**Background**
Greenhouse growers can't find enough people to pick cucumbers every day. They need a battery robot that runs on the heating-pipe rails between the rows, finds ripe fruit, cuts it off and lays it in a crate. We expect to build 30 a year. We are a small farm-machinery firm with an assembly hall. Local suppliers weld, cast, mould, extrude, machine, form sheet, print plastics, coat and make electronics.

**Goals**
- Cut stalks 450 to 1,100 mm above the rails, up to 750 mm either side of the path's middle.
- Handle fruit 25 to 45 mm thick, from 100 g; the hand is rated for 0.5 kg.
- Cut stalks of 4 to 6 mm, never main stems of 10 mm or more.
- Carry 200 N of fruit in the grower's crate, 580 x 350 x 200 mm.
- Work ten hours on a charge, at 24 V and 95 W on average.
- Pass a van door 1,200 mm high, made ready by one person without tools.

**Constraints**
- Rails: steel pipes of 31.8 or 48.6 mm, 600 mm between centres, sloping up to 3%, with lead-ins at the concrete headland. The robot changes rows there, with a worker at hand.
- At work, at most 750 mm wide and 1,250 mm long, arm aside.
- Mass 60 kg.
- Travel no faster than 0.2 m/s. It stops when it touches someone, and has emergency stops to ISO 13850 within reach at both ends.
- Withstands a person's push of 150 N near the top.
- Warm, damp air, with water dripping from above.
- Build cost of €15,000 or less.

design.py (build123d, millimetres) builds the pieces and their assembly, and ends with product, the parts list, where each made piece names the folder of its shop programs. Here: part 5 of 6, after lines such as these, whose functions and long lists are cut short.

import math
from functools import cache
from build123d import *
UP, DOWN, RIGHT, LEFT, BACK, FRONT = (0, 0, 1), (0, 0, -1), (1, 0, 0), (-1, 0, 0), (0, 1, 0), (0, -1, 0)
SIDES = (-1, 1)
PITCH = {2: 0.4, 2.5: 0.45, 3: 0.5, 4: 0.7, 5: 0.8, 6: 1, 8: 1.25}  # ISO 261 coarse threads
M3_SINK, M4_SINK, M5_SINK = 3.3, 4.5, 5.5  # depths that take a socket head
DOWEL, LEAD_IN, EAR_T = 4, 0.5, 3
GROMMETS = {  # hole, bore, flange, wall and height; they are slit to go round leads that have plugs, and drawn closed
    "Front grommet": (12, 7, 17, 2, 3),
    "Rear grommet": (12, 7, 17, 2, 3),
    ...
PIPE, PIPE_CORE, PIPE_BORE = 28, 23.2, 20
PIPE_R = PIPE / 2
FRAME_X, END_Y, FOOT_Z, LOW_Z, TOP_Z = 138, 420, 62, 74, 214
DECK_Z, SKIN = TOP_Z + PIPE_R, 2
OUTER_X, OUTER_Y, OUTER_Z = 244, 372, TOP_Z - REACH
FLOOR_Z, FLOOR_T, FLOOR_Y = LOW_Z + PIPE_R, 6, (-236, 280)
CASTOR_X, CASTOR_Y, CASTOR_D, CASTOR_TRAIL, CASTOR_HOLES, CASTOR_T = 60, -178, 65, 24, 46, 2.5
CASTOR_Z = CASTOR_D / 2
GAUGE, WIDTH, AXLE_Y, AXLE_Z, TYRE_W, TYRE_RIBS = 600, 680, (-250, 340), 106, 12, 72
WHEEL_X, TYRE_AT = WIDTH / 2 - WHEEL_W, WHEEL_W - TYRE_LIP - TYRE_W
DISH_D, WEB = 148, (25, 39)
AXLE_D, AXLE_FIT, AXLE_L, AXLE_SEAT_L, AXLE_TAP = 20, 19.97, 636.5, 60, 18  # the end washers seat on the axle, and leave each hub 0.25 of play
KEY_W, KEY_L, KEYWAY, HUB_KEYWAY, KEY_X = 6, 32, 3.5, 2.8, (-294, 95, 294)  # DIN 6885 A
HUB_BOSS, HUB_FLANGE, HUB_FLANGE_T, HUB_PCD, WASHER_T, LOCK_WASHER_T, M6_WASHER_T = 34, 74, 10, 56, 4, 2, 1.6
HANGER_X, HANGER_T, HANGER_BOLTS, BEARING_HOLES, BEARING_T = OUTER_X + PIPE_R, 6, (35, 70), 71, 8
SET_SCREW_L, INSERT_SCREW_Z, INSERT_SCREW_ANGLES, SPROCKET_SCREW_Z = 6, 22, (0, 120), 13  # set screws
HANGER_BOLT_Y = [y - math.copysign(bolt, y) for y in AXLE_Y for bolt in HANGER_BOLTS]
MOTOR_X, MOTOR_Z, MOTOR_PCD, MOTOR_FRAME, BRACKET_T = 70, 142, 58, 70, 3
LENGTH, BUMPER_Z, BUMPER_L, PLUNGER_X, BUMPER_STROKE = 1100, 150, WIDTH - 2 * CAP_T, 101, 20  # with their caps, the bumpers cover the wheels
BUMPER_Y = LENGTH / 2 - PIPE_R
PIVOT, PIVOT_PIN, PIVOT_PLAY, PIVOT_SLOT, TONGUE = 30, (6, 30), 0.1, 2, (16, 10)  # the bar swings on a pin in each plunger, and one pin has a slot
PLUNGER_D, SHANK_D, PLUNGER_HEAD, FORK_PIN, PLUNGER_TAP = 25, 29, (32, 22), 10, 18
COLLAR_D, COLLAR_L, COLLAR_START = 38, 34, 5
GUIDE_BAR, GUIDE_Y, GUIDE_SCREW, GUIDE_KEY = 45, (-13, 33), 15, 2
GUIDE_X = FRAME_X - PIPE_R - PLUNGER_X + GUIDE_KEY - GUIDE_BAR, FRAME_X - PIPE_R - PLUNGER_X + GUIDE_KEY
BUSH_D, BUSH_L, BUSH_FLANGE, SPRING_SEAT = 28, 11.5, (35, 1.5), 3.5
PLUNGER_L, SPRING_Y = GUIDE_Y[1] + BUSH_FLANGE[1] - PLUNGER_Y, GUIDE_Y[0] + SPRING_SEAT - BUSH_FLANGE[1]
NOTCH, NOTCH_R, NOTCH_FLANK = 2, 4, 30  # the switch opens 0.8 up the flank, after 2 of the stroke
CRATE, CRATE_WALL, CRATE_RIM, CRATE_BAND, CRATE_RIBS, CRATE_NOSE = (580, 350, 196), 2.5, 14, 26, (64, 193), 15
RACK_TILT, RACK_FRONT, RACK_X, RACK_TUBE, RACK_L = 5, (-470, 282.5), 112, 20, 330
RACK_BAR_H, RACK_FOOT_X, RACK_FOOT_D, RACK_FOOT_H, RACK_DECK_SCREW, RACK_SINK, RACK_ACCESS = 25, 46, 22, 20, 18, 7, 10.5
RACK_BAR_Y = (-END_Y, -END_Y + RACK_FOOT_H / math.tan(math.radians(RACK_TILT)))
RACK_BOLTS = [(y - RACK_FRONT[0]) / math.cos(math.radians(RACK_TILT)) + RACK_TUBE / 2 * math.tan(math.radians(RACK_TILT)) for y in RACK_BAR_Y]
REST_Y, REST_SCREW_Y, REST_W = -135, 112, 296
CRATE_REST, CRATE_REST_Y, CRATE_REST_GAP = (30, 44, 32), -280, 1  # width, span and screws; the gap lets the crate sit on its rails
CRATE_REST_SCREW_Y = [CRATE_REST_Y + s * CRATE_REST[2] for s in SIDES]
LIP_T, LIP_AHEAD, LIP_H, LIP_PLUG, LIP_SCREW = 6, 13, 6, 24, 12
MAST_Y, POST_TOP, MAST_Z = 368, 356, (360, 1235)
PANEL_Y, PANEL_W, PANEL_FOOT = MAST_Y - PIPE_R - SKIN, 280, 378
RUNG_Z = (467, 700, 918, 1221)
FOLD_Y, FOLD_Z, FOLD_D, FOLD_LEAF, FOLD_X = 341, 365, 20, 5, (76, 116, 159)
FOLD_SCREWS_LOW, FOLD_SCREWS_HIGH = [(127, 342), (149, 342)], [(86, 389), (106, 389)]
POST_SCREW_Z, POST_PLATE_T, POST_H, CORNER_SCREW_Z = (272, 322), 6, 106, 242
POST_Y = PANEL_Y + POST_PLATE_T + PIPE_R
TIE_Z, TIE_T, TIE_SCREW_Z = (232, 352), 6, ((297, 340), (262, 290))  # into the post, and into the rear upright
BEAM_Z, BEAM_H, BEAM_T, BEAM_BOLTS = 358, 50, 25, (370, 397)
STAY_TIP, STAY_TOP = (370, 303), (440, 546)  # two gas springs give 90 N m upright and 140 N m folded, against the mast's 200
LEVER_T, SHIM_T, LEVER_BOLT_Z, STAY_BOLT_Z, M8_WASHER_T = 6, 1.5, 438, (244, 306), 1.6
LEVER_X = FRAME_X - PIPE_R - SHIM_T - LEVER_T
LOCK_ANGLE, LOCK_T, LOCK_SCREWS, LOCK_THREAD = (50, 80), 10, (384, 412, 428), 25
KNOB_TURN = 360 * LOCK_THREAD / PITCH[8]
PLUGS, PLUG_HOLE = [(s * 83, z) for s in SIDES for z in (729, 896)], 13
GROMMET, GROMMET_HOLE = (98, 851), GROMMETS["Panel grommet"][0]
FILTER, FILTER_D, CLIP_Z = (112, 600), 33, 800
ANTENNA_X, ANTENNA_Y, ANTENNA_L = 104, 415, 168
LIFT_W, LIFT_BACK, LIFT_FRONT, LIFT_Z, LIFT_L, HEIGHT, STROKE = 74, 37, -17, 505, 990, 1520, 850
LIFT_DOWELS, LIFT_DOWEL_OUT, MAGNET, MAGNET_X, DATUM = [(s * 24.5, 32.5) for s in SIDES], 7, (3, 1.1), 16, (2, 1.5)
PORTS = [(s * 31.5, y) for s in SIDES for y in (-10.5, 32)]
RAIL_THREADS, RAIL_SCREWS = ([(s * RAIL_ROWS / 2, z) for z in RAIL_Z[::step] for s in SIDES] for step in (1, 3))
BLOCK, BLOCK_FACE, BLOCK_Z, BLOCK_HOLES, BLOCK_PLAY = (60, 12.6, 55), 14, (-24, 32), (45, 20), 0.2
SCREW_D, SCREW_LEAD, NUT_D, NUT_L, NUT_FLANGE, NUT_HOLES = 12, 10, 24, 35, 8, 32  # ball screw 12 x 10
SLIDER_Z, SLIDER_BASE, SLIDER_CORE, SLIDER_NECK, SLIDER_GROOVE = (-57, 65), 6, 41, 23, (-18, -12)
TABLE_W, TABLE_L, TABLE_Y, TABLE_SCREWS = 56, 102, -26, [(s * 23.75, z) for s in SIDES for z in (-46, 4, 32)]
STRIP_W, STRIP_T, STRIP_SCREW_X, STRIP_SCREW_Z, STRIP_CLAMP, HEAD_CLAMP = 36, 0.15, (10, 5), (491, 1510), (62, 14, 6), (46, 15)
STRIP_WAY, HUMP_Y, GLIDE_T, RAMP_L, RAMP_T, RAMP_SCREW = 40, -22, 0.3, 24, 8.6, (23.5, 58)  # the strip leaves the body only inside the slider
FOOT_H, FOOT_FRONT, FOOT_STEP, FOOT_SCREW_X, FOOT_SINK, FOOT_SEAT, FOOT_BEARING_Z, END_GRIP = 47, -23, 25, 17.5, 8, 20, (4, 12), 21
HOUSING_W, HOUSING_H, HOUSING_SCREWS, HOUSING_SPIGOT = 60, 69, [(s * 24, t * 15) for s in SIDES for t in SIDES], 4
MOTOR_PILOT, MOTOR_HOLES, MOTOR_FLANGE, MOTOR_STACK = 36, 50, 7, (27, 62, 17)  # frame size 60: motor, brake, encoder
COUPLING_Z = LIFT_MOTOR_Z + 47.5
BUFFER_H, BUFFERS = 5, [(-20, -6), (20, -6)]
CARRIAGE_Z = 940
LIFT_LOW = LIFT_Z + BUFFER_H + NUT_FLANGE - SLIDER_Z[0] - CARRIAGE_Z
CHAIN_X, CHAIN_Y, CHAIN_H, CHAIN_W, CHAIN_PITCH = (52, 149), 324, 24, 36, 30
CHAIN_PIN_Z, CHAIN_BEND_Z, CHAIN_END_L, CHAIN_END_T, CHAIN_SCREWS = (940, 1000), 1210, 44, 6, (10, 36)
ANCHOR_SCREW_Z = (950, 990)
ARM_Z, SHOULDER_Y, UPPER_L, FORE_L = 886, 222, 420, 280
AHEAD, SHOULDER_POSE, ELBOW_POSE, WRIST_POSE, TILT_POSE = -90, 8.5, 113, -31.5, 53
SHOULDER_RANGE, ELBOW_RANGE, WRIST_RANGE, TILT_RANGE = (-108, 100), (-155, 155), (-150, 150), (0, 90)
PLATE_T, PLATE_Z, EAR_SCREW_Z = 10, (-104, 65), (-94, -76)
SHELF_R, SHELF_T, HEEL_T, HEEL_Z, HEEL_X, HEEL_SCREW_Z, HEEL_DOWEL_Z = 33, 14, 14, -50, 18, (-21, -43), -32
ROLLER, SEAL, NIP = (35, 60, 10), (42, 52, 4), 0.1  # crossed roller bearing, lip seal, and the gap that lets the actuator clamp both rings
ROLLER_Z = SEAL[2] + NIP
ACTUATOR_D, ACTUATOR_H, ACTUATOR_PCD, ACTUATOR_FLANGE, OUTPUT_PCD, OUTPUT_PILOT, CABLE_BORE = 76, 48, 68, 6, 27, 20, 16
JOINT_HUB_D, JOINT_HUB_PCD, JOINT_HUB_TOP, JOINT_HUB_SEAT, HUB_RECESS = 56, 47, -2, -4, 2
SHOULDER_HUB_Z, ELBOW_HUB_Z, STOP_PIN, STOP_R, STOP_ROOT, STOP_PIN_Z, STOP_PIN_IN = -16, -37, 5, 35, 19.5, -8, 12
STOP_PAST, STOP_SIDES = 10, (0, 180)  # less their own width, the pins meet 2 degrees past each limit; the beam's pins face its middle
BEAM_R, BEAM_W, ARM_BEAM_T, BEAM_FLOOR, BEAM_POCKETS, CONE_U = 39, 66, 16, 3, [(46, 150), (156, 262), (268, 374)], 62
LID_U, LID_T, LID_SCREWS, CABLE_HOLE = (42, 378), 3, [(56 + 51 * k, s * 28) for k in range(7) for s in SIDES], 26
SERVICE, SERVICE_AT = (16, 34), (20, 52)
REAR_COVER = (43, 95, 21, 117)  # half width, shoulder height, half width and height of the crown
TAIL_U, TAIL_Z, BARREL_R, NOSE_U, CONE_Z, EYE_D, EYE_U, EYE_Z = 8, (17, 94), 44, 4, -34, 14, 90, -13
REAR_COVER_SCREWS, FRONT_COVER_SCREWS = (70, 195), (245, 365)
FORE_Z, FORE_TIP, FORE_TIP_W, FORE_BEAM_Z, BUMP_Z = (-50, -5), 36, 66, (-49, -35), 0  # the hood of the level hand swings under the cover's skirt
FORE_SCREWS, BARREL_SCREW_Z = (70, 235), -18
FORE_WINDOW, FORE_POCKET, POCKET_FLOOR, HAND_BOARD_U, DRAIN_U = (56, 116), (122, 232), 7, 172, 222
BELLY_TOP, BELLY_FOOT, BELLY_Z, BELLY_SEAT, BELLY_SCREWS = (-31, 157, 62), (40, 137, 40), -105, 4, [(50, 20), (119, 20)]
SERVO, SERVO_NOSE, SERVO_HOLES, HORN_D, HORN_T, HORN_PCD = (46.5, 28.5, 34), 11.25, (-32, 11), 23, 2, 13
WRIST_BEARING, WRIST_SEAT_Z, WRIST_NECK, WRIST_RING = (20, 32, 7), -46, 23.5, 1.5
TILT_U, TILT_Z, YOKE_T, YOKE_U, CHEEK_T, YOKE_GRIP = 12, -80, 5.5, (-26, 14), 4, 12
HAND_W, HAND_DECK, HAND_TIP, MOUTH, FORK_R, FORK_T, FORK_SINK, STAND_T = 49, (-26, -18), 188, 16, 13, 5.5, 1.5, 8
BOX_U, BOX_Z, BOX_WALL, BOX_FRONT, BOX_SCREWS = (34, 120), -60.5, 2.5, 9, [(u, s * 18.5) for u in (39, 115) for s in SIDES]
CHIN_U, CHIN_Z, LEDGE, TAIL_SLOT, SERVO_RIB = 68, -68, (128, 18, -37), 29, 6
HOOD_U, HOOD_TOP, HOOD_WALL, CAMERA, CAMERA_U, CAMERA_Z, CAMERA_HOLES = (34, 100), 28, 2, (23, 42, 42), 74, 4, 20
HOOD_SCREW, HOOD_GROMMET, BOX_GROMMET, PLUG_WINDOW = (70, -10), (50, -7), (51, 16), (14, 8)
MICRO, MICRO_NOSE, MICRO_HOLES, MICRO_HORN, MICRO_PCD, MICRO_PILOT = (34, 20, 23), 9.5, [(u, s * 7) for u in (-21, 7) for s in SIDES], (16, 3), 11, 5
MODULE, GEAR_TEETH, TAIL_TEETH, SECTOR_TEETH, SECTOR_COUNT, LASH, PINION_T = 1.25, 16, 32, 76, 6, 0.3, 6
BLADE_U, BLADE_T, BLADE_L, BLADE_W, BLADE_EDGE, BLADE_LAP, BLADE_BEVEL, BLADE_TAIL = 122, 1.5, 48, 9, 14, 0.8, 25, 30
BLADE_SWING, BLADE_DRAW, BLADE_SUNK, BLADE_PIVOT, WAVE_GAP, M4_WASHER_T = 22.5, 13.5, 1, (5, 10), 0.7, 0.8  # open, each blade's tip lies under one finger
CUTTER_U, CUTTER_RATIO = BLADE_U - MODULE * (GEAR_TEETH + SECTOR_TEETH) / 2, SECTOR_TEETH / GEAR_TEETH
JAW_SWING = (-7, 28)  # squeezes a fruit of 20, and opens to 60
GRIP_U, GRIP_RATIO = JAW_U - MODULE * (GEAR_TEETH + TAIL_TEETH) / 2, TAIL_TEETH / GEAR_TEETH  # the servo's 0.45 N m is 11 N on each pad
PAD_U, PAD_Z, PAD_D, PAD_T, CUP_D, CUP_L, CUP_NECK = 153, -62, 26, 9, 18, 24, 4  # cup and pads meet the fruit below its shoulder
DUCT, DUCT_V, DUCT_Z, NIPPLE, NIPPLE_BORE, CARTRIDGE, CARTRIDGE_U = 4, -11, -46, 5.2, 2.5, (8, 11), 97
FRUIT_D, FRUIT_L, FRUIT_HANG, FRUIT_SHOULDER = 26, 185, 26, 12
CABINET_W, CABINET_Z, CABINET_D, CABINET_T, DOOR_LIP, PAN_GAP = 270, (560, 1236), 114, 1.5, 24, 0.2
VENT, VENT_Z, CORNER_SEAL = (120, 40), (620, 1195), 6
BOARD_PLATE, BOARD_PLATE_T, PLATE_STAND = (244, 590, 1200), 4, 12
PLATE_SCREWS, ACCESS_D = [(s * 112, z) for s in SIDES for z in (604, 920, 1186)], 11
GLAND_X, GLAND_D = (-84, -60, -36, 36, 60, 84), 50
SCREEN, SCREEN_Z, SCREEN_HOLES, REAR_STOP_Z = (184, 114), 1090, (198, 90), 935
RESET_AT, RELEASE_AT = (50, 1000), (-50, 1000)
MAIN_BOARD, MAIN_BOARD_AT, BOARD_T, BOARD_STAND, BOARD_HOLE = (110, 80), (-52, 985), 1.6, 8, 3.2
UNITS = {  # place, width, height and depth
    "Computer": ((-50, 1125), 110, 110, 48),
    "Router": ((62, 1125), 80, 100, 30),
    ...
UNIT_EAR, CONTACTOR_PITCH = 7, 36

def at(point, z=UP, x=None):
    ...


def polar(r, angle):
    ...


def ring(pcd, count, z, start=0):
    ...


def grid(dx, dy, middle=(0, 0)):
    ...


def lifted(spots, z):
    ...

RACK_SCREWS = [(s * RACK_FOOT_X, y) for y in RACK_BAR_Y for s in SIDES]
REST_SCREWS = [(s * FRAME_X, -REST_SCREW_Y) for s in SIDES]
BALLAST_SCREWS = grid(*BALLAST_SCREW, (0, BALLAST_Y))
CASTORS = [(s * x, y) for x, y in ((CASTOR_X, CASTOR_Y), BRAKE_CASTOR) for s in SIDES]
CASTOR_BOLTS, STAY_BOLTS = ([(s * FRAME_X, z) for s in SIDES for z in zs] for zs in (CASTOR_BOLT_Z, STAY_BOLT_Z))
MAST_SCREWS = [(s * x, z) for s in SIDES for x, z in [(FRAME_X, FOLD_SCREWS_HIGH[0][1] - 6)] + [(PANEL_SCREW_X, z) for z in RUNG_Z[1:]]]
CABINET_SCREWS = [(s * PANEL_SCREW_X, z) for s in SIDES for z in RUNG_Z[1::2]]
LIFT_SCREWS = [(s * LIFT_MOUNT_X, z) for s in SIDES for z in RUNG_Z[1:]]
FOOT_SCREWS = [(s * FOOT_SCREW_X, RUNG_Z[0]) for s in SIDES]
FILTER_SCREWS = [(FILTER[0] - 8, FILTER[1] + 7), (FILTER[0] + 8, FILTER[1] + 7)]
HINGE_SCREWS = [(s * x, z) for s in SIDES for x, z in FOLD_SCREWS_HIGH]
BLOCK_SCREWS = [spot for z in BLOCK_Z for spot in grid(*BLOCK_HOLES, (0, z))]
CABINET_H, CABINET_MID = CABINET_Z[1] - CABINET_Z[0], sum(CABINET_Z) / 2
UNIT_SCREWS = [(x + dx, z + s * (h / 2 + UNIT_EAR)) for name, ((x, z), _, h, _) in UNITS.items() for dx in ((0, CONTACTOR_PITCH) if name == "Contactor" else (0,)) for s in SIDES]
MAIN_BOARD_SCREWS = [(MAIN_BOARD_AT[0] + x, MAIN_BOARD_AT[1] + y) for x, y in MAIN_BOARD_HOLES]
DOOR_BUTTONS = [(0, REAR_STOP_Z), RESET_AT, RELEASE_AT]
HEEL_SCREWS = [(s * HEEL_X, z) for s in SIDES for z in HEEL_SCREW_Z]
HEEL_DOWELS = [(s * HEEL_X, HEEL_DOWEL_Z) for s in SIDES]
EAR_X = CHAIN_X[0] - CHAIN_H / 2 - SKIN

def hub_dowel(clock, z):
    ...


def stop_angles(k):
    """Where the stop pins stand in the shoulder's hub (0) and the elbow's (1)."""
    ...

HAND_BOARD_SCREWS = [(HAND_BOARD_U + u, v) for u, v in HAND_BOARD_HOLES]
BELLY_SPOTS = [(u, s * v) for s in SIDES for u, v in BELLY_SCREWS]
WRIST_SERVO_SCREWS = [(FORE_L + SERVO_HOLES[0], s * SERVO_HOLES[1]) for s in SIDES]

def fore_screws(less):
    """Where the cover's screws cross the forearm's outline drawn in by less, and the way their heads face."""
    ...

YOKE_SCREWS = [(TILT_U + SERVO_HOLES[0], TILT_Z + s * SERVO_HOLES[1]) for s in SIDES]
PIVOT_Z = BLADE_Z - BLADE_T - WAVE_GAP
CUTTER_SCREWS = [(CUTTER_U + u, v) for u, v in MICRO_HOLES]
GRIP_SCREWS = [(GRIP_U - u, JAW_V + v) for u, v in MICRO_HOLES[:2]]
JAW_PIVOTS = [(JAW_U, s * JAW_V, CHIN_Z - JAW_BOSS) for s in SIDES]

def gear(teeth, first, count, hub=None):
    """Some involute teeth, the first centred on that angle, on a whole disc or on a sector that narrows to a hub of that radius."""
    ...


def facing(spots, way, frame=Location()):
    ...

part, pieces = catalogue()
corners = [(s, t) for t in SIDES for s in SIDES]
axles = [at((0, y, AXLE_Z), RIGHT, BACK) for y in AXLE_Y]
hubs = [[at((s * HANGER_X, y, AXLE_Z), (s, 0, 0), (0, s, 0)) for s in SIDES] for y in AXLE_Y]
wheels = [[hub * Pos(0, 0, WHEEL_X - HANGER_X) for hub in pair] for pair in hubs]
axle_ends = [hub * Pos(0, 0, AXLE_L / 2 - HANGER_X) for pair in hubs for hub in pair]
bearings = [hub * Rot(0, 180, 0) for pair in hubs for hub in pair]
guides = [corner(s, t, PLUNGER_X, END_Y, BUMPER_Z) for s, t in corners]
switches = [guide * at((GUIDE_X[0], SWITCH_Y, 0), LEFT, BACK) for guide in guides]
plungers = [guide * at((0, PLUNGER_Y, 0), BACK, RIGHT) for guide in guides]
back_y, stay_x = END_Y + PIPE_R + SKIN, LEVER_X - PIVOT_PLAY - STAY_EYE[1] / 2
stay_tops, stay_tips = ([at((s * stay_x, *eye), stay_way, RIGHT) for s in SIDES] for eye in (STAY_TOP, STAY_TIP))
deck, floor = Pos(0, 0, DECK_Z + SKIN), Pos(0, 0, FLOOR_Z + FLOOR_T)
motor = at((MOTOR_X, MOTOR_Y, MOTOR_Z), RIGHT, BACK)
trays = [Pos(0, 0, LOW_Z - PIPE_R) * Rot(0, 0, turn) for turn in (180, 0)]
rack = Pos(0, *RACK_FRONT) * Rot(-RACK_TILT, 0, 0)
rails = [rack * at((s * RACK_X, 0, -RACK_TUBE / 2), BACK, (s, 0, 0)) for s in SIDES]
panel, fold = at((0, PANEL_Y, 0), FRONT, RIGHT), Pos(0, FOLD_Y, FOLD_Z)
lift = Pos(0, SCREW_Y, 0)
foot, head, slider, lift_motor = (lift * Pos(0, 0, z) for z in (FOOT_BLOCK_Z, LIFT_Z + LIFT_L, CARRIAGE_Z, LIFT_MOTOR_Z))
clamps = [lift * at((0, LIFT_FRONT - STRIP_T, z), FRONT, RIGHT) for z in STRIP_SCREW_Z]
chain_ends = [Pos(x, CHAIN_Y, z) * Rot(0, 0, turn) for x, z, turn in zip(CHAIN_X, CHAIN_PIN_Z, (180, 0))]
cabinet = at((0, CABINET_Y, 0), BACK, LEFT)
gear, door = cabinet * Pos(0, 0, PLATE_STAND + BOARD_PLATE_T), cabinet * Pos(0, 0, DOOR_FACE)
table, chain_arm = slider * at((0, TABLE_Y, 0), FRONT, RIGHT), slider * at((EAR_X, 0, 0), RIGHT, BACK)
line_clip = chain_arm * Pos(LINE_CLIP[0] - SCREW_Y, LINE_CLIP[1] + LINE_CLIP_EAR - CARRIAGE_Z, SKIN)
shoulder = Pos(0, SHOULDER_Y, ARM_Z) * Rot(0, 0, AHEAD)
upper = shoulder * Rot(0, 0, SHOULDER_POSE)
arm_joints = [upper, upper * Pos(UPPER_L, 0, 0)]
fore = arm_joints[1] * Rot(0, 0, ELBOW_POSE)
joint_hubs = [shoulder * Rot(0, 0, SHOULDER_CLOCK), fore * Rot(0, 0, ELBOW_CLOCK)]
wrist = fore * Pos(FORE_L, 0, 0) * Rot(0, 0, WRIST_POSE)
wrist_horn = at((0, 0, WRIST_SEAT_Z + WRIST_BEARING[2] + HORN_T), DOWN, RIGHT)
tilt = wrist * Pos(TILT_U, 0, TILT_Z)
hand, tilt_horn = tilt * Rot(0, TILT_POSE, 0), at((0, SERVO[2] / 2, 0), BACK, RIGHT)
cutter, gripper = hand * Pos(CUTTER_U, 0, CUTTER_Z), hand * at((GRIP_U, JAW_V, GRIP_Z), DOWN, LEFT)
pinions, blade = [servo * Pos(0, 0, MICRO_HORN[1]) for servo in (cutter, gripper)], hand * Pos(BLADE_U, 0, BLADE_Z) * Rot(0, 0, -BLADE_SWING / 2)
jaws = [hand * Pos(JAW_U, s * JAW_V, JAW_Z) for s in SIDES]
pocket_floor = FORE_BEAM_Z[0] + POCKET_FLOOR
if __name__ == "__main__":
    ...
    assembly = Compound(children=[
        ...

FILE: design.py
        trays[0] * part["Ballast"],  # Ballast-1
        *[place * part["Ballast screw"] for place in facing(lifted(BALLAST_SCREWS, -SKIN), DOWN, trays[0])],  # Ballast screw
        *[axle * part["Axle"] for axle in axles],  # Axle
        *[axles[0] * Pos(0, 0, x) * part["Front key"] for x in KEY_X[::2]],  # Front key
        *[axles[1] * Pos(0, 0, x) * part["Rear key"] for x in KEY_X[::2]],  # Rear key
        *[at((s * (HANGER_X + HANGER_T / 2) + t * HANGER_T / 2, y, AXLE_Z), (-t, 0, 0), (0, -t, 0)) * part["Hanger"] for t, y in zip(SIDES, AXLE_Y) for s in SIDES],  # Hanger
        *[bearing * part["Flange bearing"] for bearing in bearings],  # Flange bearing
        *[bearing * part["Bearing insert"] for bearing in bearings],  # Bearing insert
        *[bearing * Rot(0, 0, angle) * at((AXLE_D / 2 + SET_SCREW_L, 0, INSERT_SCREW_Z), RIGHT) * part["Insert set screw"] for bearing in bearings for angle in INSERT_SCREW_ANGLES],  # Insert set screw
        *[bearing * at((s * BEARING_HOLES / 2, 0, -HANGER_T), DOWN) * part["Bearing bolt"] for bearing in bearings for s in SIDES],  # Bearing bolt
        *[bearing * at((s * BEARING_HOLES / 2, 0, BEARING_T)) * part["Bearing nut"] for bearing in bearings for s in SIDES],  # Bearing nut
        *[at((s * (HANGER_X + HANGER_T), y, OUTER_Z), (s, 0, 0)) * part["Hanger bolt"] for s in SIDES for y in HANGER_BOLT_Y],  # Hanger bolt
        *[at((s * (OUTER_X - PIPE_R), y, OUTER_Z), (-s, 0, 0)) * part["Hanger nut"] for s in SIDES for y in HANGER_BOLT_Y],  # Hanger nut
        *[hub * part["Wheel hub"] for pair in hubs for hub in pair],  # Wheel hub
        *[wheel * part["Wheel"] for pair in wheels for wheel in pair],  # Wheel
        *[wheel * Pos(0, 0, TYRE_AT) * part["Tyre"] for pair in wheels for wheel in pair],  # Tyre
        *[place * part["Wheel washer"] for pair in wheels for wheel in pair for place in facing(ring(HUB_PCD, 4, WEB[0], 45), DOWN, wheel)],  # Wheel washer
        *[place * part["Wheel screw"] for pair in wheels for wheel in pair for place in facing(ring(HUB_PCD, 4, WEB[0] - M6_WASHER_T, 45), DOWN, wheel)],  # Wheel screw
        *[end * part["Axle washer"] for end in axle_ends],  # Axle washer
        *[end * Pos(0, 0, WASHER_T) * part["Axle lock washer"] for end in axle_ends],  # Axle lock washer
        *[end * Pos(0, 0, WASHER_T + LOCK_WASHER_T) * part["Axle screw"] for end in axle_ends],  # Axle screw
        *[guide * part["Guide"] for guide in guides],  # Guide
        *[guide * at((0, y, 0), out) * part["Guide bush"] for guide in guides for y, out in ((GUIDE_Y[0] + SPRING_SEAT, FRONT), (GUIDE_Y[1], BACK))],  # Guide bush
        *[guide * at((GUIDE_X[1] - GUIDE_KEY + PIPE, 0, s * GUIDE_SCREW), RIGHT) * part["Guide screw"] for guide in guides for s in SIDES],  # Guide screw
        *[switch * part["Bumper switch"] for switch in switches],  # Bumper switch
        *[switch * part["Switch tip"] for switch in switches],  # Switch tip
        *[switch * part["Switch nut"] for switch in switches],  # Switch nut
        *[guide * at((0, SPRING_Y, 0), FRONT) * part["Bumper spring"] for guide in guides],  # Bumper spring
        *[at((0, t * BUMPER_Y, BUMPER_Z), RIGHT, BACK) * part["Bumper"] for t in SIDES],  # Bumper
        *[at((s * BUMPER_L / 2, t * BUMPER_Y, BUMPER_Z), (s, 0, 0)) * part["Bumper cap"] for s, t in corners],  # Bumper cap
        *[plunger * Pos(0, 0, FORK_PIN - PIVOT) * part["Bumper joint"] for plunger in plungers],  # Bumper joint
        *[plunger * at((0, -PIVOT_PIN[1] / 2, FORK_PIN), BACK) * part["Bumper pin"] for plunger in plungers],  # Bumper pin
        *[plunger * part["Plunger"] for plunger in plungers[::2]],  # Plunger
        *[plunger * part["Slotted plunger"] for plunger in plungers[1::2]],  # Slotted plunger
        *[plunger * Pos(0, 0, COLLAR_START) * part["Collar"] for plunger in plungers],  # Collar
        *[plunger * Pos(0, 0, PLUNGER_L) * part["Plunger washer"] for plunger in plungers],  # Plunger washer
        *[plunger * Pos(0, 0, PLUNGER_L + WASHER_T) * part["Plunger screw"] for plunger in plungers],  # Plunger screw
        *[deck * Pos(x, y) * part["Rack foot"] for x, y in RACK_SCREWS[:2]],  # Rack foot
        *[deck * Pos(0, y, z) * part["Rack bar"] for y, z in zip(RACK_BAR_Y, (RACK_FOOT_H, 0))],  # Rack bar
        *[place * part["Front bar screw"] for place in facing(lifted(RACK_SCREWS[:2], RACK_FOOT_H + RACK_BAR_H - RACK_SINK), UP, deck)],  # Front bar screw
        *[place * part["Rear bar screw"] for place in facing(lifted(RACK_SCREWS[2:], RACK_BAR_H - RACK_SINK), UP, deck)],  # Rear bar screw
        *[rail * part["Rack rail"] for rail in rails],  # Rack rail
        *[rail * Pos(0, 0, RACK_L) * part["Rail cap"] for rail in rails],  # Rail cap
        *[rack * Pos(s * RACK_X, 0, -RACK_TUBE / 2) * part["Crate lip"] for s in SIDES],  # Crate lip
        *[rail * at((-RACK_TUBE / 2, 0, LIP_SCREW), LEFT) * part["Lip screw"] for rail in rails],  # Lip screw
        *[rail * at((SKIN - RACK_TUBE / 2, 0, z), RIGHT) * part["Rack rail screw"] for rail in rails for z in RACK_BOLTS],  # Rack rail screw
        deck * Pos(0, REST_Y) * part["Mast rest"],  # Mast rest-1
        *[place * part["Rest screw"] for place in facing(lifted(REST_SCREWS, BRACKET_T), UP, deck)],  # Rest screw
        *[Pos(s * OUTER_X, CRATE_REST_Y, OUTER_Z + PIPE_R) * part["Crate rest"] for s in SIDES],  # Crate rest
        *[Pos(s * OUTER_X, y, OUTER_Z + PIPE_R + BRACKET_T) * part["Crate rest screw"] for s in SIDES for y in CRATE_REST_SCREW_Y],  # Crate rest screw
        rack * Pos(0, CRATE[1] / 2 - CRATE_NOSE) * part["Crate"],  # Crate-1
        *[at((s * FRAME_X, PANEL_Y + (1 + s) * POST_PLATE_T / 2, 0), (0, -s, 0), (s, 0, 0)) * part["Post plate"] for s in SIDES],  # Post plate
        *[panel * Pos(s * FRAME_X, z) * part["Post plate screw"] for s in SIDES for z in POST_SCREW_Z],  # Post plate screw
        *[at((s * (FRAME_X + PIPE_R + TIE_T / 2) - TIE_T / 2, 0, 0), RIGHT, BACK) * part["Post tie"] for s in SIDES],  # Post tie
        *[at((s * (FRAME_X + PIPE_R + TIE_T), y, z), (s, 0, 0)) * part["Tie screw"] for s in SIDES for y, zs in zip((POST_Y, END_Y), TIE_SCREW_Z) for z in zs],  # Tie screw
        *[panel * Pos(s * (FRAME_X + PIPE_R + TIE_T / 2), CORNER_SCREW_Z) * part["Tie edge screw"] for s in SIDES],  # Tie edge screw
        Location() * part["Left stay bracket"],  # Left stay bracket-1
        Location() * part["Right stay bracket"],  # Right stay bracket-1
        *[at((x, back_y + LEVER_T, z), BACK) * part["Stay bolt"] for x, z in STAY_BOLTS],  # Stay bolt
        *[at((x, END_Y - PIPE_R, z), FRONT) * part["Stay nut"] for x, z in STAY_BOLTS],  # Stay nut
        *[at((s * LEVER_X, *STAY_TOP), (-s, 0, 0)) * part["Stay pin"] for s in SIDES],  # Stay pin
        *[at((s * LEVER_X, *STAY_TOP), (s, 0, 0)) * part["Stay washer"] for s in SIDES],  # Stay washer
        *[at((s * (LEVER_X + M8_WASHER_T + LEVER_T), *STAY_TOP), (s, 0, 0)) * part["Stay pin nut"] for s in SIDES],  # Stay pin nut
        *[top * part["Gas spring"] for top in stay_tops],  # Gas spring
        *[tip * part["Gas spring rod"] for tip in stay_tips],  # Gas spring rod
        fold * part["Left hinge pin"],  # Left hinge pin-1
        fold * part["Right hinge pin"],  # Right hinge pin-1
        fold * part["Left hinge eye"],  # Left hinge eye-1
        fold * part["Right hinge eye"],  # Right hinge eye-1
        *[panel * Pos(s * x, z, FOLD_LEAF) * part["Lower hinge screw"] for s in SIDES for x, z in FOLD_SCREWS_LOW],  # Lower hinge screw
        *[panel * Pos(x, z, FOLD_LEAF) * part["Upper hinge screw"] for x, z in HINGE_SCREWS],  # Upper hinge screw
        *[Pos(s * FRAME_X, END_Y, POST_TOP + LOCK_T) * part["Lock knob"] for s in SIDES],  # Lock knob
        *[Pos(s * FRAME_X, MAST_Y, MAST_Z[0]) * part["Mast upright"] for s in SIDES],  # Mast upright
        *[Pos(s * FRAME_X, MAST_Y, MAST_Z[1]) * part["Mast cap"] for s in SIDES],  # Mast cap
        *[at((0, MAST_Y, z), RIGHT, BACK) * part["Rung"] for z in RUNG_Z],  # Rung
        *[at((s * FRAME_X, MAST_Y, z), (-s, 0, 0), (0, 0, s)) * part["Rung joint"] for z in RUNG_Z for s in SIDES],  # Rung joint
        Pos(0, MAST_Y - PIPE_R, BEAM_Z) * part["Hinge beam"],  # Hinge beam-1
        *[at((s * (LEVER_X + LEVER_T / 2) - LEVER_T / 2, 0, 0), RIGHT, BACK) * part["Fold lever"] for s in SIDES],  # Fold lever
        *[at((s * (FRAME_X - PIPE_R - SHIM_T / 2) - SHIM_T / 2, 0, 0), RIGHT, BACK) * part["Lever shim"] for s in SIDES],  # Lever shim
        *[at((s * (FRAME_X + PIPE_R), MAST_Y, z), (s, 0, 0)) * part["Beam bolt"] for s in SIDES for z in BEAM_BOLTS],  # Beam bolt
        *[at((s * (FRAME_X + PIPE_R), MAST_Y, LEVER_BOLT_Z), (s, 0, 0)) * part["Lever bolt"] for s in SIDES],  # Lever bolt
        *[at((s * LEVER_X, MAST_Y, LEVER_BOLT_Z), (-s, 0, 0)) * part["Lever nut"] for s in SIDES],  # Lever nut
        *[at((s * LEVER_X, *STAY_TIP), (-s, 0, 0)) * part["Lever pin"] for s in SIDES],  # Lever pin
        *[Pos(s * FRAME_X, MAST_Y + PIPE_R, POST_TOP) * part["Lock angle"] for s in SIDES],  # Lock angle
        *[at((s * FRAME_X, MAST_Y + PIPE_R + LOCK_T, z), BACK) * part["Lock angle screw"] for s in SIDES for z in LOCK_SCREWS],  # Lock angle screw
        panel * Pos(0, 0, -SKIN) * part["Mast panel"],  # Mast panel-1
        *[place * part["Mast panel screw"] for place in facing(lifted(MAST_SCREWS, 0), UP, panel)],  # Mast panel screw
        *[place * part["Blind plug"] for place in facing(lifted(PLUGS, 0), UP, panel)],  # Blind plug
        panel * Pos(*GROMMET) * part["Panel grommet"],  # Panel grommet-1
        *[at((s * FRAME_X, MAST_Y, CLIP_Z), (0, 0, s), (s, 0, 0)) * part["Strap clip"] for s in SIDES],  # Strap clip
        Pos(FILTER[0], PANEL_Y, FILTER[1]) * part["Filter head"],  # Filter head-1
        Pos(FILTER[0], PANEL_Y - FILTER_D / 2 - 2, FILTER[1]) * part["Filter bowl"],  # Filter bowl-1
        *[place * part["Filter screw"] for place in facing(lifted(FILTER_SCREWS, -SKIN), DOWN, panel)],  # Filter screw
        lift * Pos(0, 0, LIFT_Z) * part["Lift body"],  # Lift body-1
        *[lift * Pos(s * MAGNET_X, LIFT_FRONT, LIFT_Z) * part["Strip magnet"] for s in SIDES],  # Strip magnet
        *[lift * at((x, y, z), inward) * part["Lift dowel"] for z, inward in ((LIFT_Z - LIFT_DOWEL_OUT, UP), (LIFT_Z + LIFT_L + LIFT_DOWEL_OUT, DOWN)) for x, y in LIFT_DOWELS],  # Lift dowel
        lift * Pos(0, 0, LIFT_Z) * part["Guide rail"],  # Guide rail-1
        *[lift * at((x, LIFT_BACK, LIFT_Z + z), BACK) * part["Rail screw"] for x, z in RAIL_SCREWS],  # Rail screw
        *[place * part["Lift bolt"] for place in facing(lifted(LIFT_SCREWS, CABINET_T), UP, cabinet)],  # Lift bolt
        foot * part["Lift foot"],  # Lift foot-1
        *[place * part["Foot screw"] for place in facing(lifted(PORTS, FOOT_H - END_GRIP), DOWN, foot)],  # Foot screw
        *[lift * at((x, FOOT_FRONT + FOOT_SINK, z), FRONT) * part["Foot bolt"] for x, z in FOOT_SCREWS],  # Foot bolt
        *[foot * Pos(0, 0, z) * part["Foot bearing outer"] for z in FOOT_BEARING_Z],  # Foot bearing outer
        *[foot * Pos(0, 0, z) * part["Foot bearing inner"] for z in FOOT_BEARING_Z],  # Foot bearing inner
        head * part["Lift head"],  # Lift head-1
        *[place * part["Head screw"] for place in facing(lifted(PORTS, END_GRIP), UP, head)],  # Head screw
        head * part["Head bearing outer"],  # Head bearing outer-1
        head * part["Head bearing inner"],  # Head bearing inner-1
        *[place * part["Buffer"] for place in facing(lifted(BUFFERS, FOOT_H), DOWN, foot) + facing(lifted(BUFFERS, 0), UP, head)],  # Buffer
        foot * Pos(0, 0, FOOT_SEAT) * part["Ball screw"],  # Ball screw-1
        foot * Pos(0, 0, HOUSING_SPIGOT) * part["Lock nut"],  # Lock nut-1
        lift * Pos(0, 0, COUPLING_Z) * part["Coupling"],  # Coupling-1
        lift_motor * part["Motor housing"],  # Motor housing-1
        *[place * part["Housing screw"] for place in facing(lifted(HOUSING_SCREWS, -END_GRIP - 1), DOWN, foot)],  # Housing screw
        lift_motor * part["Lift motor"],  # Lift motor-1
        lift_motor * part["Lift brake"],  # Lift brake-1
        lift_motor * part["Lift encoder"],  # Lift encoder-1
        lift_motor * part["Lift rotor"],  # Lift rotor-1
        *[place * part["Lift motor screw"] for place in facing(lifted(grid(MOTOR_HOLES, MOTOR_HOLES), -MOTOR_FLANGE), DOWN, lift_motor)],  # Lift motor screw
        lift * part["Cover strip"],  # Cover strip-1
        clamps[0] * part["Strip clamp"],  # Strip clamp-1
        clamps[1] * part["Head clamp"],  # Head clamp-1
        *[clamp * Pos(s * x, 0, STRIP_CLAMP[2]) * part["Strip screw"] for clamp, x in zip(clamps, STRIP_SCREW_X) for s in SIDES],  # Strip screw
        *[clamps[1] * Pos(s * HEAD_CLAMP[1], 0, STRIP_CLAMP[2] - M3_SINK) * part["Head clamp screw"] for s in SIDES],  # Head clamp screw
        Pos(FRAME_X, PANEL_Y) * part["Chain anchor"],  # Chain anchor-1
        *[panel * Pos(FRAME_X, z, SKIN) * part["Anchor screw"] for z in ANCHOR_SCREW_Z],  # Anchor screw
        at((0, CHAIN_Y, 0), FRONT, RIGHT) * part["Cable chain"],  # Cable chain-1
        *[end * part["Chain end"] for end in chain_ends],  # Chain end
        *[end * at((CHAIN_H / 2 + SKIN, s * CHAIN_SCREWS[0], -CHAIN_SCREWS[1]), RIGHT) * part["Chain screw"] for end in chain_ends for s in SIDES],  # Chain screw
        cabinet * Pos(0, CABINET_MID) * part["Cabinet"],  # Cabinet-1
        *[place * part["Cabinet screw"] for place in facing(lifted(CABINET_SCREWS, CABINET_T), UP, cabinet)],  # Cabinet screw
        *[cabinet * Pos(s * CABINET_W / 2, CABINET_MID + t * CABINET_H / 2) * Rot(0, 0, 90 * k) * part["Corner seal"] for k, (s, t) in enumerate(((1, 1), (-1, 1), (-1, -1), (1, -1)))],  # Corner seal
        cabinet * Pos(-GROMMET[0], GROMMET[1], CABINET_T) * part["Cabinet grommet"],  # Cabinet grommet-1
        *[place * part["Plate standoff"] for place in facing(lifted(PLATE_SCREWS, 0), UP, cabinet)],  # Plate standoff
        *[Pos(s * ANTENNA_X, ANTENNA_Y, CABINET_Z[1]) * part["Antenna"] for s in SIDES],  # Antenna
        *[at((s * ANTENNA_X, ANTENNA_Y, CABINET_Z[1] - CABINET_T), DOWN) * part["Antenna nut"] for s in SIDES],  # Antenna nut
        *[cabinet * at((x, CABINET_Z[0], GLAND_D), FRONT) * part["Gland"] for x in GLAND_X],  # Gland
        *[cabinet * at((x, CABINET_Z[0] + CABINET_T, GLAND_D), BACK) * part["Gland nut"] for x in GLAND_X],  # Gland nut
        gear * Pos(0, 0, -BOARD_PLATE_T) * part["Gear plate"],  # Gear plate-1
        *[place * part["Door pillar"] for place in facing(lifted(PLATE_SCREWS, 0), UP, gear)],  # Door pillar
        *[place * part["Board standoff"] for place in facing(lifted(MAIN_BOARD_SCREWS, -BOARD_PLATE_T), UP, gear)],  # Board standoff
        gear * Pos(*MAIN_BOARD_AT, PLATE_STAND - BOARD_PLATE_T) * part["Control board"],  # Control board-1
        *[place * part["Control board screw"] for place in facing(lifted(MAIN_BOARD_SCREWS, PLATE_STAND - BOARD_PLATE_T + BOARD_T), UP, gear)],  # Control board screw
        gear * Pos(*UNITS["Computer"][0]) * part["Computer"],  # Computer-1
        gear * Pos(*UNITS["Router"][0]) * part["Router"],  # Router-1
        gear * Pos(*UNITS["Converter"][0]) * part["Converter"],  # Converter-1
        gear * Pos(*UNITS["Regulator"][0]) * part["Regulator"],  # Regulator-1
        gear * Pos(*UNITS["Safety relay"][0]) * part["Safety relay"],  # Safety relay-1
        *[gear * Pos(*UNITS["Contactor"][0]) * Pos(k * CONTACTOR_PITCH, 0) * part["Contactor"] for k in range(2)],  # Contactor
        gear * Pos(*UNITS["Fuse block"][0]) * part["Fuse block"],  # Fuse block-1
        gear * Pos(*UNITS["Lift driver"][0]) * part["Lift driver"],  # Lift driver-1
        gear * Pos(*UNITS["Valve"][0]) * part["Valve"],  # Valve-1
        gear * Pos(*UNITS["Pump"][0]) * part["Pump"],  # Pump-1
        gear * Pos(*UNITS["Travel driver"][0]) * part["Travel driver"],  # Travel driver-1
        *[place * part["Unit screw"] for place in facing(lifted(UNIT_SCREWS, EAR_T), UP, gear)],  # Unit screw
        door * at((0, CABINET_MID, 0), DOWN, LEFT) * part["Door"],  # Door-1
        door * at((0, CABINET_MID, -CABINET_T), DOWN, LEFT) * part["Door gasket"],  # Door gasket-1
        *[place * part["Door screw"] for place in facing(lifted(PLATE_SCREWS, 0), UP, door)],  # Door screw
        *[door * Pos(0, z) * part["Vent"] for z in VENT_Z],  # Vent
        door * Pos(0, SCREEN_Z) * part["Screen"],  # Screen-1
        *[place * part["Screen screw"] for place in facing(lifted(grid(*SCREEN_HOLES, (0, SCREEN_Z)), -CABINET_T), DOWN, door)],  # Screen screw
        door * Pos(0, REAR_STOP_Z) * part["Rear stop button"],  # Rear stop button-1
        door * Pos(*RESET_AT) * part["Reset button"],  # Reset button-1
        door * Pos(*RELEASE_AT) * part["Release button"],  # Release button-1
        *[place * part["Button nut"] for place in facing(lifted(DOOR_BUTTONS, -CABINET_T), DOWN, door)],  # Button nut
        slider * part["Slider"],  # Slider-1
        slider * part["Strip glide"],  # Strip glide-1
        *[slider * Pos(0, 0, z) * part["Guide block"] for z in BLOCK_Z],  # Guide block
        *[slider * at((x, SLIDER_BASE, z), FRONT) * part["Block screw"] for x, z in BLOCK_SCREWS],  # Block screw
        slider * Pos(0, 0, SLIDER_Z[0]) * part["Ball nut"],  # Ball nut-1
        *[slider * at((s * NUT_HOLES / 2, 0, SLIDER_Z[0] - NUT_FLANGE + M4_SINK), DOWN) * part["Ball nut screw"] for s in SIDES],  # Ball nut screw
        table * part["Carriage plate"],  # Carriage plate-1
        *[place * part["Table screw"] for place in facing(lifted(TABLE_SCREWS, PLATE_T - M4_SINK), UP, table)],  # Table screw
        *[table * Rot(0, 0, turn) * part["Strip ramp"] for turn in (0, 180)],  # Strip ramp
        *[place * part["Ramp screw"] for place in facing(lifted(grid(*[2 * size for size in RAMP_SCREW]), M3_SINK - RAMP_T), DOWN, table)],  # Ramp screw
        *[table * at((x, z + ARM_Z - CARRIAGE_Z, M5_SINK), DOWN) * part["Heel screw"] for x, z in HEEL_SCREWS],  # Heel screw
        *[table * Pos(x, z + ARM_Z - CARRIAGE_Z, 1) * part["Heel dowel"] for x, z in HEEL_DOWELS],  # Heel dowel
        chain_arm * part["Chain arm"],  # Chain arm-1
        line_clip * part["Line clip"],  # Line clip-1
        line_clip * Pos(0, 0, SKIN) * part["Line clip screw"],  # Line clip screw-1
        *[table * at((EAR_X + SKIN, z, PLATE_T / 2), RIGHT) * part["Ear screw"] for z in EAR_SCREW_Z],  # Ear screw
        Pos(0, SHOULDER_Y, ARM_Z) * part["Shelf"],  # Shelf-1
        shoulder * part["Shoulder hub"],  # Shoulder hub-1

        *[place * part["Shelf screw"] for place in facing(ring(JOINT_HUB_PCD, 4, SHOULDER_HUB_Z + HUB_RECESS - SHELF_T + M4_SINK), DOWN, joint_hubs[0])],  # Shelf screw
        fore * part["Elbow hub"],  # Elbow hub-1
        *[place * part["Fore beam screw"] for place in facing(ring(JOINT_HUB_PCD, 4, FORE_BEAM_Z[0] + M4_SINK), DOWN, joint_hubs[1])],  # Fore beam screw
        *[hub * Pos(*hub_dowel(0, z - 8)) * part["Hub dowel"] for hub, z in zip(joint_hubs, (SHOULDER_HUB_Z, ELBOW_HUB_Z))],  # Hub dowel
        *[link * Rot(0, 0, angle) * at((STOP_ROOT, 0, STOP_PIN_Z), RIGHT) * part["Hub stop"] for k, link in enumerate((shoulder, fore)) for angle in stop_angles(k)],  # Hub stop
        *[hub * Pos(0, 0, ROLLER_Z) * part["Roller inner ring"] for hub in joint_hubs],  # Roller inner ring
        *[hub * Pos(0, 0, ARM_BEAM_T + NIP) * Rot(0, 0, 45) * part["Actuator output"] for hub in joint_hubs],  # Actuator output
        *[place * part["Output screw"] for hub in joint_hubs for place in facing(ring(OUTPUT_PCD, 4, JOINT_HUB_SEAT, 45), DOWN, hub)],  # Output screw
        upper * part["Upper beam"],  # Upper beam-1
        upper * Pos(0, 0, ARM_BEAM_T) * part["Beam lid"],  # Beam lid-1
        *[place * part["Beam lid screw"] for place in facing(lifted(LID_SCREWS, ARM_BEAM_T + LID_T), UP, upper)],  # Beam lid screw
        *[joint * at((*polar(STOP_R, side), STOP_PIN_IN), DOWN) * part["Beam pin"] for joint, side in zip(arm_joints, STOP_SIDES)],  # Beam pin
        *[joint * part["Lip seal"] for joint in arm_joints],  # Lip seal
        *[joint * Pos(0, 0, ROLLER_Z) * part["Roller outer ring"] for joint in arm_joints],  # Roller outer ring
        *[joint * Pos(0, 0, ARM_BEAM_T + NIP) * Rot(0, 0, turn) * part["Actuator"] for joint, turn in zip(arm_joints, (180, 0))],  # Actuator
        *[place * part["Actuator screw"] for joint in arm_joints for place in facing(ring(ACTUATOR_PCD, 6, ARM_BEAM_T + NIP + ACTUATOR_FLANGE, 30), UP, joint)],  # Actuator screw
        upper * part["Left rear cover"],  # Left rear cover-1
        upper * part["Right rear cover"],  # Right rear cover-1
        upper * part["Left front cover"],  # Left front cover-1
        upper * part["Right front cover"],  # Right front cover-1
        *[upper * at((u, s * (BEAM_W / 2 + EAR_T), ARM_BEAM_T / 2), (0, s, 0)) * part["Cover screw"] for u in REAR_COVER_SCREWS + FRONT_COVER_SCREWS for s in SIDES],  # Cover screw
        *[upper * at((SERVICE_AT[0], s * REAR_COVER[0], SERVICE_AT[1]), (0, s, 0), RIGHT) * part["Window plug"] for s in SIDES],  # Window plug
        upper * at((EYE_U, 0, EYE_Z), RIGHT) * part["Survey camera"],  # Survey camera-1
        fore * part["Fore beam"],  # Fore beam-1
        fore * part["Fore cover"],  # Fore cover-1
        *[fore * at(spot, way) * part["Fore cover screw"] for spot, way in fore_screws(0)],  # Fore cover screw
        fore * at((1 - BARREL_R, 0, BARREL_SCREW_Z), LEFT) * part["Barrel screw"],  # Barrel screw-1
        fore * part["Left belly"],  # Left belly-1
        fore * part["Right belly"],  # Right belly-1
        *[place * part["Belly screw"] for place in facing(lifted(BELLY_SPOTS, FORE_BEAM_Z[0] - BELLY_SEAT), DOWN, fore)],  # Belly screw
        *[place * part["Board pillar"] for place in facing(lifted(HAND_BOARD_SCREWS, pocket_floor), UP, fore)],  # Board pillar
        fore * Pos(HAND_BOARD_U, 0, pocket_floor + BOARD_STAND) * part["Hand board"],  # Hand board-1
        *[place * part["Hand board screw"] for place in facing(lifted(HAND_BOARD_SCREWS, pocket_floor + BOARD_STAND + BOARD_T), UP, fore)],  # Hand board screw
        fore * Pos(FORE_L, 0, 0) * wrist_horn * part["Wrist servo"],  # Wrist servo-1
        *[place * part["Wrist servo screw"] for place in facing(lifted(WRIST_SERVO_SCREWS, FORE_BEAM_Z[0]), DOWN, fore)],  # Wrist servo screw
        fore * Pos(FORE_L, 0, WRIST_SEAT_Z) * part["Wrist bearing outer"],  # Wrist bearing outer-1
        fore * Pos(FORE_L, 0, WRIST_SEAT_Z - 1) * part["Wrist seal"],  # Wrist seal-1
        wrist * Pos(0, 0, WRIST_SEAT_Z) * part["Wrist bearing inner"],  # Wrist bearing inner-1
        wrist * wrist_horn * part["Wrist horn"],  # Wrist horn-1
        wrist * part["Yoke"],  # Yoke-1
        *[place * part["Yoke screw"] for place in facing(ring(HORN_PCD, 4, WRIST_SEAT_Z + WRIST_BEARING[2] - YOKE_GRIP, 45), DOWN, wrist)],  # Yoke screw
        tilt * tilt_horn * part["Tilt servo"],  # Tilt servo-1
        *[wrist * at((u, s * (SERVO[2] / 2 + CHEEK_T), z), (0, s, 0)) * part["Tilt servo screw"] for s in SIDES for u, z in YOKE_SCREWS],  # Tilt servo screw
        hand * tilt_horn * part["Tilt horns"],  # Tilt horns-1
        hand * part["Hand body"],  # Hand body-1
        *[hand * at((u, s * (HAND_W / 2 - FORK_SINK), z), (0, s, 0)) * part["Fork screw"] for s in SIDES for u, z, _ in ring(HORN_PCD, 4, 0, 45)],  # Fork screw
        hand * Pos(CAMERA_U, 0, CAMERA_Z) * part["Depth camera"],  # Depth camera-1
        *[hand * at((CAMERA_U - STAND_T, s * CAMERA_HOLES / 2, CAMERA_Z), LEFT) * part["Camera screw"] for s in SIDES],  # Camera screw
        hand * part["Hood"],  # Hood-1
        *[hand * at((HOOD_SCREW[0], s * HAND_W / 2, HOOD_SCREW[1]), (0, s, 0)) * part["Hood screw"] for s in SIDES],  # Hood screw
        hand * at((HOOD_GROMMET[0], HAND_W / 2, HOOD_GROMMET[1]), BACK) * part["Hood grommet"],  # Hood grommet-1
        hand * part["Servo box"],  # Servo box-1
        *[place * part["Servo box screw"] for place in facing(lifted(BOX_SCREWS, HAND_DECK[1]), UP, hand)],  # Servo box screw
        *[hand * at((BOX_GROMMET[0], s * BOX_GROMMET[1], BOX_Z), DOWN) * part["Box grommet"] for s in SIDES],  # Box grommet
        *[place * part["Micro servo"] for place in (cutter, gripper)],  # Micro servo
        *[place * part["Micro horn"] for place in (cutter, gripper)],  # Micro horn
        *[place * part["Cutter servo screw"] for place in facing(lifted(CUTTER_SCREWS, BOX_Z), DOWN, hand)],  # Cutter servo screw
        *[place * part["Grip servo screw"] for place in facing(lifted(GRIP_SCREWS, CHIN_Z), DOWN, hand)],  # Grip servo screw
        *[pinion * part["Pinion"] for pinion in pinions],  # Pinion
        *[place * part["Pinion screw"] for pinion in pinions for place in facing(ring(MICRO_PCD, 4, PINION_T), UP, pinion)],  # Pinion screw
        blade * part["Fixed blade"],  # Fixed blade-1
        blade * part["Moving blade"],  # Moving blade-1
        hand * Pos(BLADE_U, 0, PIVOT_Z) * part["Wave washer"],  # Wave washer-1
        hand * Pos(BLADE_U, 0, PIVOT_Z) * part["Blade insert"],  # Blade insert-1
        hand * Pos(BLADE_U, 0, PIVOT_Z) * part["Blade pivot"],  # Blade pivot-1
        jaws[1] * part["Driven jaw"],  # Driven jaw-1
        jaws[0] * part["Idle jaw"],  # Idle jaw-1
        *[place * part["Jaw insert"] for place in facing(JAW_PIVOTS, DOWN, hand)],  # Jaw insert
        *[place * part["Jaw pivot"] for place in facing(JAW_PIVOTS, DOWN, hand)],  # Jaw pivot
        *[hand * at((PAD_U, s * (FRUIT_D / 2 + PAD_T), PAD_Z), (0, -s, 0)) * part["Pad"] for s in SIDES],  # Pad
        hand * at((CARTRIDGE_U, DUCT_V, DUCT_Z), LEFT) * part["Cartridge"],  # Cartridge-1
        hand * at((BOX_U[1], 0, PAD_Z), RIGHT, UP) * part["Suction cup"],  # Suction cup-1
        hand * Pos(PAD_U, 0, PAD_Z) * Rot(0, FRUIT_HANG - TILT_POSE, 0) * Pos(0, 0, FRUIT_SHOULDER) * part["Cucumber"],  # Cucumber-1
    ])

    placed = {}
    for child in assembly.children:
        placed[f"{child.label}-{1 + sum(copy.rpartition('-')[0] == child.label for copy in placed)}"] = child

    def every(*names):
        return [copy for name in names for copy in placed if copy.rpartition("-")[0] == name]

    def share(k, *names, of=2):
        """The k-th of equal shares of each piece's copies: one side, end or corner."""
        return [copy for copies in map(every, names) for copy in copies[k * len(copies) // of:(k + 1) * len(copies) // of]]

    def span(first, last, less=()):
        names = list(placed)
        return [copy for copy in names[names.index(every(first)[0]):names.index(every(last)[-1]) + 1] if copy not in less]

    @cache
    def box(copy):
        bounds = placed[copy].bounding_box(optimal=False)
        return list(zip(bounds.min, bounds.max))

    def joined(names, others, how):
        """Joins each copy to those of the others that it reaches into."""
        return [[a, b, how] for a in every(*names) for b in every(*others) if all(min(p[1], q[1]) - max(p[0], q[0]) > 0.2 for p, q in zip(box(a), box(b)))]

    def point(frame, *spot):
        return [round(v, 3) for v in (frame * Pos(*(spot or (0, 0, 0)))).position]

    def way(frame, direction=UP):
        return [round(v, 6) for v in (frame * Pos(*direction)).position - frame.position]

    def bring(copies, direction=UP, travel=60):
        return [{"put": copies, "from": list(direction), "travel": travel}]

    def put(copies, direction=UP, travel=40):
        """Steps for copies that each come along one of their own axes."""
        ways = {}
        for copy in every(copies) if isinstance(copies, str) else copies:
            ways.setdefault(tuple(way(placed[copy].location, direction)), []).append(copy)
        return [step for world, alike in ways.items() for step in bring(alike, world, travel)]

    def group(name, direction, travel, steps):
        return [{"group": name, "steps": steps}] + bring([f"@{name}"], direction, travel)

    def member(k, of, pipe_name, joint_name, direction, travel):
        """A pipe with a joint in each end, slid along the ribs of the two pipes that it links."""
        return group(f"{pipe_name} {k + 1}".lower(), direction, travel, put(share(k, pipe_name, of=of)) + put(share(k, joint_name, of=of), DOWN))

    def each(count, steps):
        return [step for k in range(count) for step in steps(k)]

    def joint(name, kind, on, moves, frame, axis=UP, **more):
        return {"name": name, "type": kind, "on": on, "moves": moves, "at": point(frame), "axis": way(frame, axis), **more}

    END_NAMES, SIDE_NAMES = ("front", "rear"), ("left", "right")
    on_axle = ("Axle", "Bearing insert", "Insert set screw", "Wheel hub", "Wheel", "Tyre", "Wheel washer", "Wheel screw", "Axle washer", "Axle lock washer", "Axle screw")
    on_screw = every("Ball screw", "Lock nut", "Coupling", "Lift rotor", "Foot bearing inner", "Head bearing inner")
    on_hub = ("Hub dowel", "Hub stop", "Roller inner ring", "Actuator output", "Output screw")
    moving_end = share(0, "Chain end", "Chain screw")
    on_pinions = [share(k, "Micro horn", "Pinion", "Pinion screw") for k in range(2)]
    on_jaws = [["Idle jaw-1", "Pad-1"], ["Driven jaw-1", "Pad-2"]]
    forks, rollers = every("Castor fork", "Brake castor fork"), every("Castor wheel", "Brake castor wheel")
    CORNER_NAMES = [f"{end} {side}" for end in END_NAMES for side in SIDE_NAMES]
    plunger_copies = [copy for k in range(2) for copy in share(k, "Plunger", "Slotted plunger")]
    bodies = {
        "trolley": ["Deck-1"],
        "front axle": share(0, *on_axle) + every("Front key"),
        "rear axle": share(1, *on_axle) + every("Rear key", "Sprocket key", "Axle sprocket") + share(1, "Sprocket set screw"),
        "motor shaft": every("Gearmotor shaft", "Motor key", "Motor sprocket") + share(0, "Sprocket set screw"),
        **{f"castor {k + 1}": [fork] for k, fork in enumerate(forks)},
        **{f"castor wheel {k + 1}": [wheel] for k, wheel in enumerate(rollers)},
        **{f"{end} bumper": share(k, "Bumper", "Bumper cap", "Bumper joint", "Bumper pin") for k, end in enumerate(END_NAMES)},
        **{f"{name} plunger": [plunger_copies[k], *share(k, "Collar", "Plunger washer", "Plunger screw", of=4)] for k, name in enumerate(CORNER_NAMES)},
        **{f"{name} switch": share(k, "Switch tip", of=4) for k, name in enumerate(CORNER_NAMES)},
        **{f"{side} gas spring": share(k, "Gas spring") for k, side in enumerate(SIDE_NAMES)},
        **{f"{side} gas rod": share(k, "Gas spring rod") for k, side in enumerate(SIDE_NAMES)},
        "crate": ["Crate-1"],
        **{f"{side} knob": share(k, "Lock knob") for k, side in enumerate(SIDE_NAMES)},
        "mast": every("Left hinge eye", "Right hinge eye", "Upper hinge screw") + span("Mast upright", "Button nut", on_screw + moving_end),
        "ball screw": on_screw,
        "carriage": span("Slider", "Shelf screw") + moving_end + share(0, *on_hub),
        "upper arm": span("Upper beam", "Survey camera"),
        "forearm": every("Elbow hub", "Fore beam screw") + share(1, *on_hub) + span("Fore beam", "Wrist seal"),
        "wrist": span("Wrist bearing inner", "Tilt servo screw"),
        "hand": span("Tilt horns", "Cucumber", sum(on_pinions + on_jaws, ["Moving blade-1"])),
        "pinion": on_pinions[0],
        "grip pinion": on_pinions[1],
        "blade": ["Moving blade-1"],
        "driven jaw": on_jaws[1],
        "idle jaw": on_jaws[0],
    }

    uprights = ["Front upright", "Rear upright"]
    joins = [
        *joined(["Bottom joint", "Top joint", "Cross pipe joint", "Rack pipe joint"], uprights + ["Bottom pipe", "Top pipe", "Cross pipe", "Rack pipe"], "clamp"),
        *joined(["Post joint"], ["Top pipe", "Post"], "clamp"),
        *joined(["Cross joint"], ["Top pipe", "Outrigger"], "clamp"),
        *joined(["Side joint"], ["Outrigger", "Side pipe"], "clamp"),
        *joined(["Bumper joint"], ["Bumper"], "clamp"),
        *joined(["Bumper pin"], ["Bumper joint"], "press"),
        *joined(["Guide bush"], ["Guide"], "press"),
        *joined(["Rung joint", "Strap clip"], ["Mast upright"], "clamp"),
        *joined(["Rung joint"], ["Rung"], "clamp"),
        *joined(["Upright cap", "Outrigger cap", "Bumper cap", "Mast cap"], uprights + ["Outrigger", "Bumper", "Mast upright"], "press"),
        *joined(["Rail cap"], ["Rack rail"], "press"),
        *joined(["Blind plug"], ["Mast panel"], "press"),
        # The sheet flows into the undercut of each clinch nut and standoff
        *joined(["Hatch nut", "Stop box nut"], ["Left panel", "Right panel", "Front plate"], "press"),
        *joined(["Plate standoff"], ["Cabinet"], "press"),
        *joined(["Board standoff"], ["Gear plate"], "press"),
        # The knurled inserts are set with heat
        *[[insert, "Servo box-1", "press"] for insert in every("Jaw insert", "Blade insert")],
        *joined(["Tyre"], ["Wheel"], "snap"),
        *[[plug, f"{side} rear cover-1", "snap"] for plug, side in zip(every("Window plug"), ("Right", "Left"))],
        ["Hatch pad-1", "Hatch-1", "glue"],
        ["Door gasket-1", "Door-1", "glue"],
        *joined(["Vent"], ["Door"], "snap"),
        *joined(["Corner seal"], ["Cabinet"], "glue"),
        *joined(["Strip magnet"], ["Lift body"], "glue"),
        ["Strip glide-1", "Slider-1", "glue"],
        *joined(["Lift dowel"], ["Lift body"], "press"),
        *[[copy, f"{wall}-1", "snap"] for name, wall in zip(GROMMETS, ("Front plate", "Rear plate", "Deck", "Mast panel", "Cabinet", "Hood", "Servo box")) for copy in every(name)],
        *[[buffer, f"Lift {end}-1", "glue"] for k, end in enumerate(("foot", "head")) for buffer in share(k, "Buffer")],
        ["Coupling-1", "Ball screw-1", "clamp"],
        ["Coupling-1", "Lift rotor-1", "clamp"],
        ["Head bearing inner-1", "Ball screw-1", "press"],
        *joined(["Heel dowel"], ["Shelf"], "press"),
        *[[pin, f"{hub} hub-1", "press"] for k, hub in enumerate(("Shoulder", "Elbow")) for pin in share(k, "Hub dowel", "Hub stop", "Roller inner ring")],
        *joined(["Beam pin", "Lip seal"], ["Upper beam"], "press"),
        ["Wrist bearing outer-1", "Fore beam-1", "press"],
        ["Cartridge-1", "Servo box-1", "glue"],
        ["Suction cup-1", "Servo box-1", "snap"],
        ["Pad-1", "Idle jaw-1", "snap"],
        ["Pad-2", "Driven jaw-1", "snap"],
    ]

    AS_DRAWN = dict.fromkeys(["lift", "shoulder", "elbow", "wrist", "tilt"], 0)
    CUT_TURN, GRIP_TURN = BLADE_SWING * CUTTER_RATIO, [GRIP_RATIO * swing for swing in JAW_SWING]
    FOLDED = {"left lock": KNOB_TURN, "right lock": KNOB_TURN, "lift": LIFT_LOW + STROKE, "shoulder": 90 - SHOULDER_POSE}
    joints = [
        *[joint(f"{end} wheels", "hinge", "trolley", f"{end} axle", axle) for end, axle in zip(END_NAMES, axles)],
        joint("travel motor", "hinge", "trolley", "motor shaft", motor),
        *[joint(f"swivel {k + 1}", "hinge", "trolley", f"castor {k + 1}", Pos(x, y, FLOOR_Z - 12)) for k, (x, y) in enumerate(CASTORS)],
        *[joint(f"castor wheel {k + 1}", "hinge", f"castor {k + 1}", f"castor wheel {k + 1}", Pos(x, y - CASTOR_TRAIL, CASTOR_Z), RIGHT) for k, (x, y) in enumerate(CASTORS)],
        *[joint(f"{name} plunger", "slide", "trolley", f"{name} plunger", guide, BACK, range=[0, BUMPER_STROKE]) for name, guide in zip(CORNER_NAMES, guides)],
        *[joint(f"{end} bumper", "hinge", f"{end} left plunger", f"{end} bumper", plunger * Pos(0, 0, FORK_PIN), BACK) for end, plunger in zip(END_NAMES, plungers[::2])],
        *[joint(f"{name} switch", "slide", "trolley", f"{name} switch", switch, range=[0, NOTCH]) for name, switch in zip(CORNER_NAMES, switches)],
        joint("crate", "slide", "trolley", "crate", placed["Crate-1"].location, range=[0, 30], loose=True),
        *[joint(f"{side} lock", "screw", "trolley", f"{side} knob", placed[knob].location, pitch=PITCH[8], range=[0, KNOB_TURN], comes_out=True) for side, knob in zip(SIDE_NAMES, every("Lock knob"))],
        joint("fold", "hinge", "trolley", "mast", fold, RIGHT, range=[0, 90], after=FOLDED, holds_by=["Lock knob-1", "Lock angle-1"]),
        *[joint(f"{side} gas spring", "hinge", "trolley", f"{side} gas spring", top, RIGHT) for side, top in zip(SIDE_NAMES, stay_tops)],
        *[joint(f"{side} gas rod", "slide", f"{side} gas spring", f"{side} gas rod", tip) for side, tip in zip(SIDE_NAMES, stay_tips)],
        joint("lift", "slide", "mast", "carriage", slider, range=[LIFT_LOW, LIFT_LOW + STROKE]),
        joint("ball screw", "hinge", "mast", "ball screw", foot),
        joint("shoulder", "hinge", "carriage", "upper arm", shoulder, range=[limit - SHOULDER_POSE for limit in SHOULDER_RANGE]),
        joint("elbow", "hinge", "upper arm", "forearm", fore, range=[limit - ELBOW_POSE for limit in ELBOW_RANGE]),
        joint("wrist", "hinge", "forearm", "wrist", wrist * Pos(0, 0, WRIST_SEAT_Z), range=[limit - WRIST_POSE for limit in WRIST_RANGE]),
        joint("tilt", "hinge", "wrist", "hand", tilt, BACK, range=[limit - TILT_POSE for limit in TILT_RANGE]),
        joint("grip", "hinge", "hand", "grip pinion", pinions[1], range=GRIP_TURN),
        joint("driven jaw", "hinge", "hand", "driven jaw", jaws[1]),
        joint("idle jaw", "hinge", "hand", "idle jaw", jaws[0]),
        joint("cut", "hinge", "hand", "pinion", pinions[0], range=[-CUT_TURN, 0]),
        joint("blade", "hinge", "hand", "blade", blade),
    ]

    def stage(count, name, direction, travel, steps):
        return each(count, lambda k: group(f"{name} {k + 1}", direction(k), travel, steps(k)))

    def by_path(copies, *moves):
        return [{"put": copies, "path": [list(move) for move in moves]}]

    def set_in(count, name, moves, steps):
        return each(count, lambda k: [{"group": f"{name} {k + 1}", "steps": steps(k)}] + by_path([f"@{name} {k + 1}"], *moves(k)))

    def from_bay(k):
        """Down between the top pipes, toward its end of the trolley, and sideways into its seat."""
        s, t = corners[k]
        return (-30 * s, 0, 0), (0, -80 * t, 0), (0, 0, 300)

    def behind_mast(k):
        return (-30 * SIDES[k], 0, 0), (0, 30, 0), (0, 0, 140), (0, 200, 0)

    def outer_frame(k):
        """One side's pipe and its two bearing hangers."""
        hanger = lambda n: group(f"hanger {n + 1}", outward(k), 100, put(share(n, "Hanger", of=4)) + put(share(n, "Flange bearing", "Bearing insert", of=4)) + put(share(n, "Bearing bolt", of=4)) + put(share(n, "Bearing nut", of=4)))
        return member(k, 2, "Side pipe", "Side joint", outward(k), 40) + hanger(k) + hanger(k + 2) + put(share(k, "Hanger bolt"), travel=60) + put(share(k, "Hanger nut"), travel=20)

    def bumper(k):
        joints = share(k, "Bumper joint")
        return (put(share(k, "Bumper")) + put(joints[:1], RIGHT, 260) + put(joints[1:], RIGHT, 260) + put(share(k, "Bumper cap"))
                + put(share(k, "Plunger", "Slotted plunger")) + put(share(k, "Bumper pin")) + put(share(k, "Collar"), travel=140))
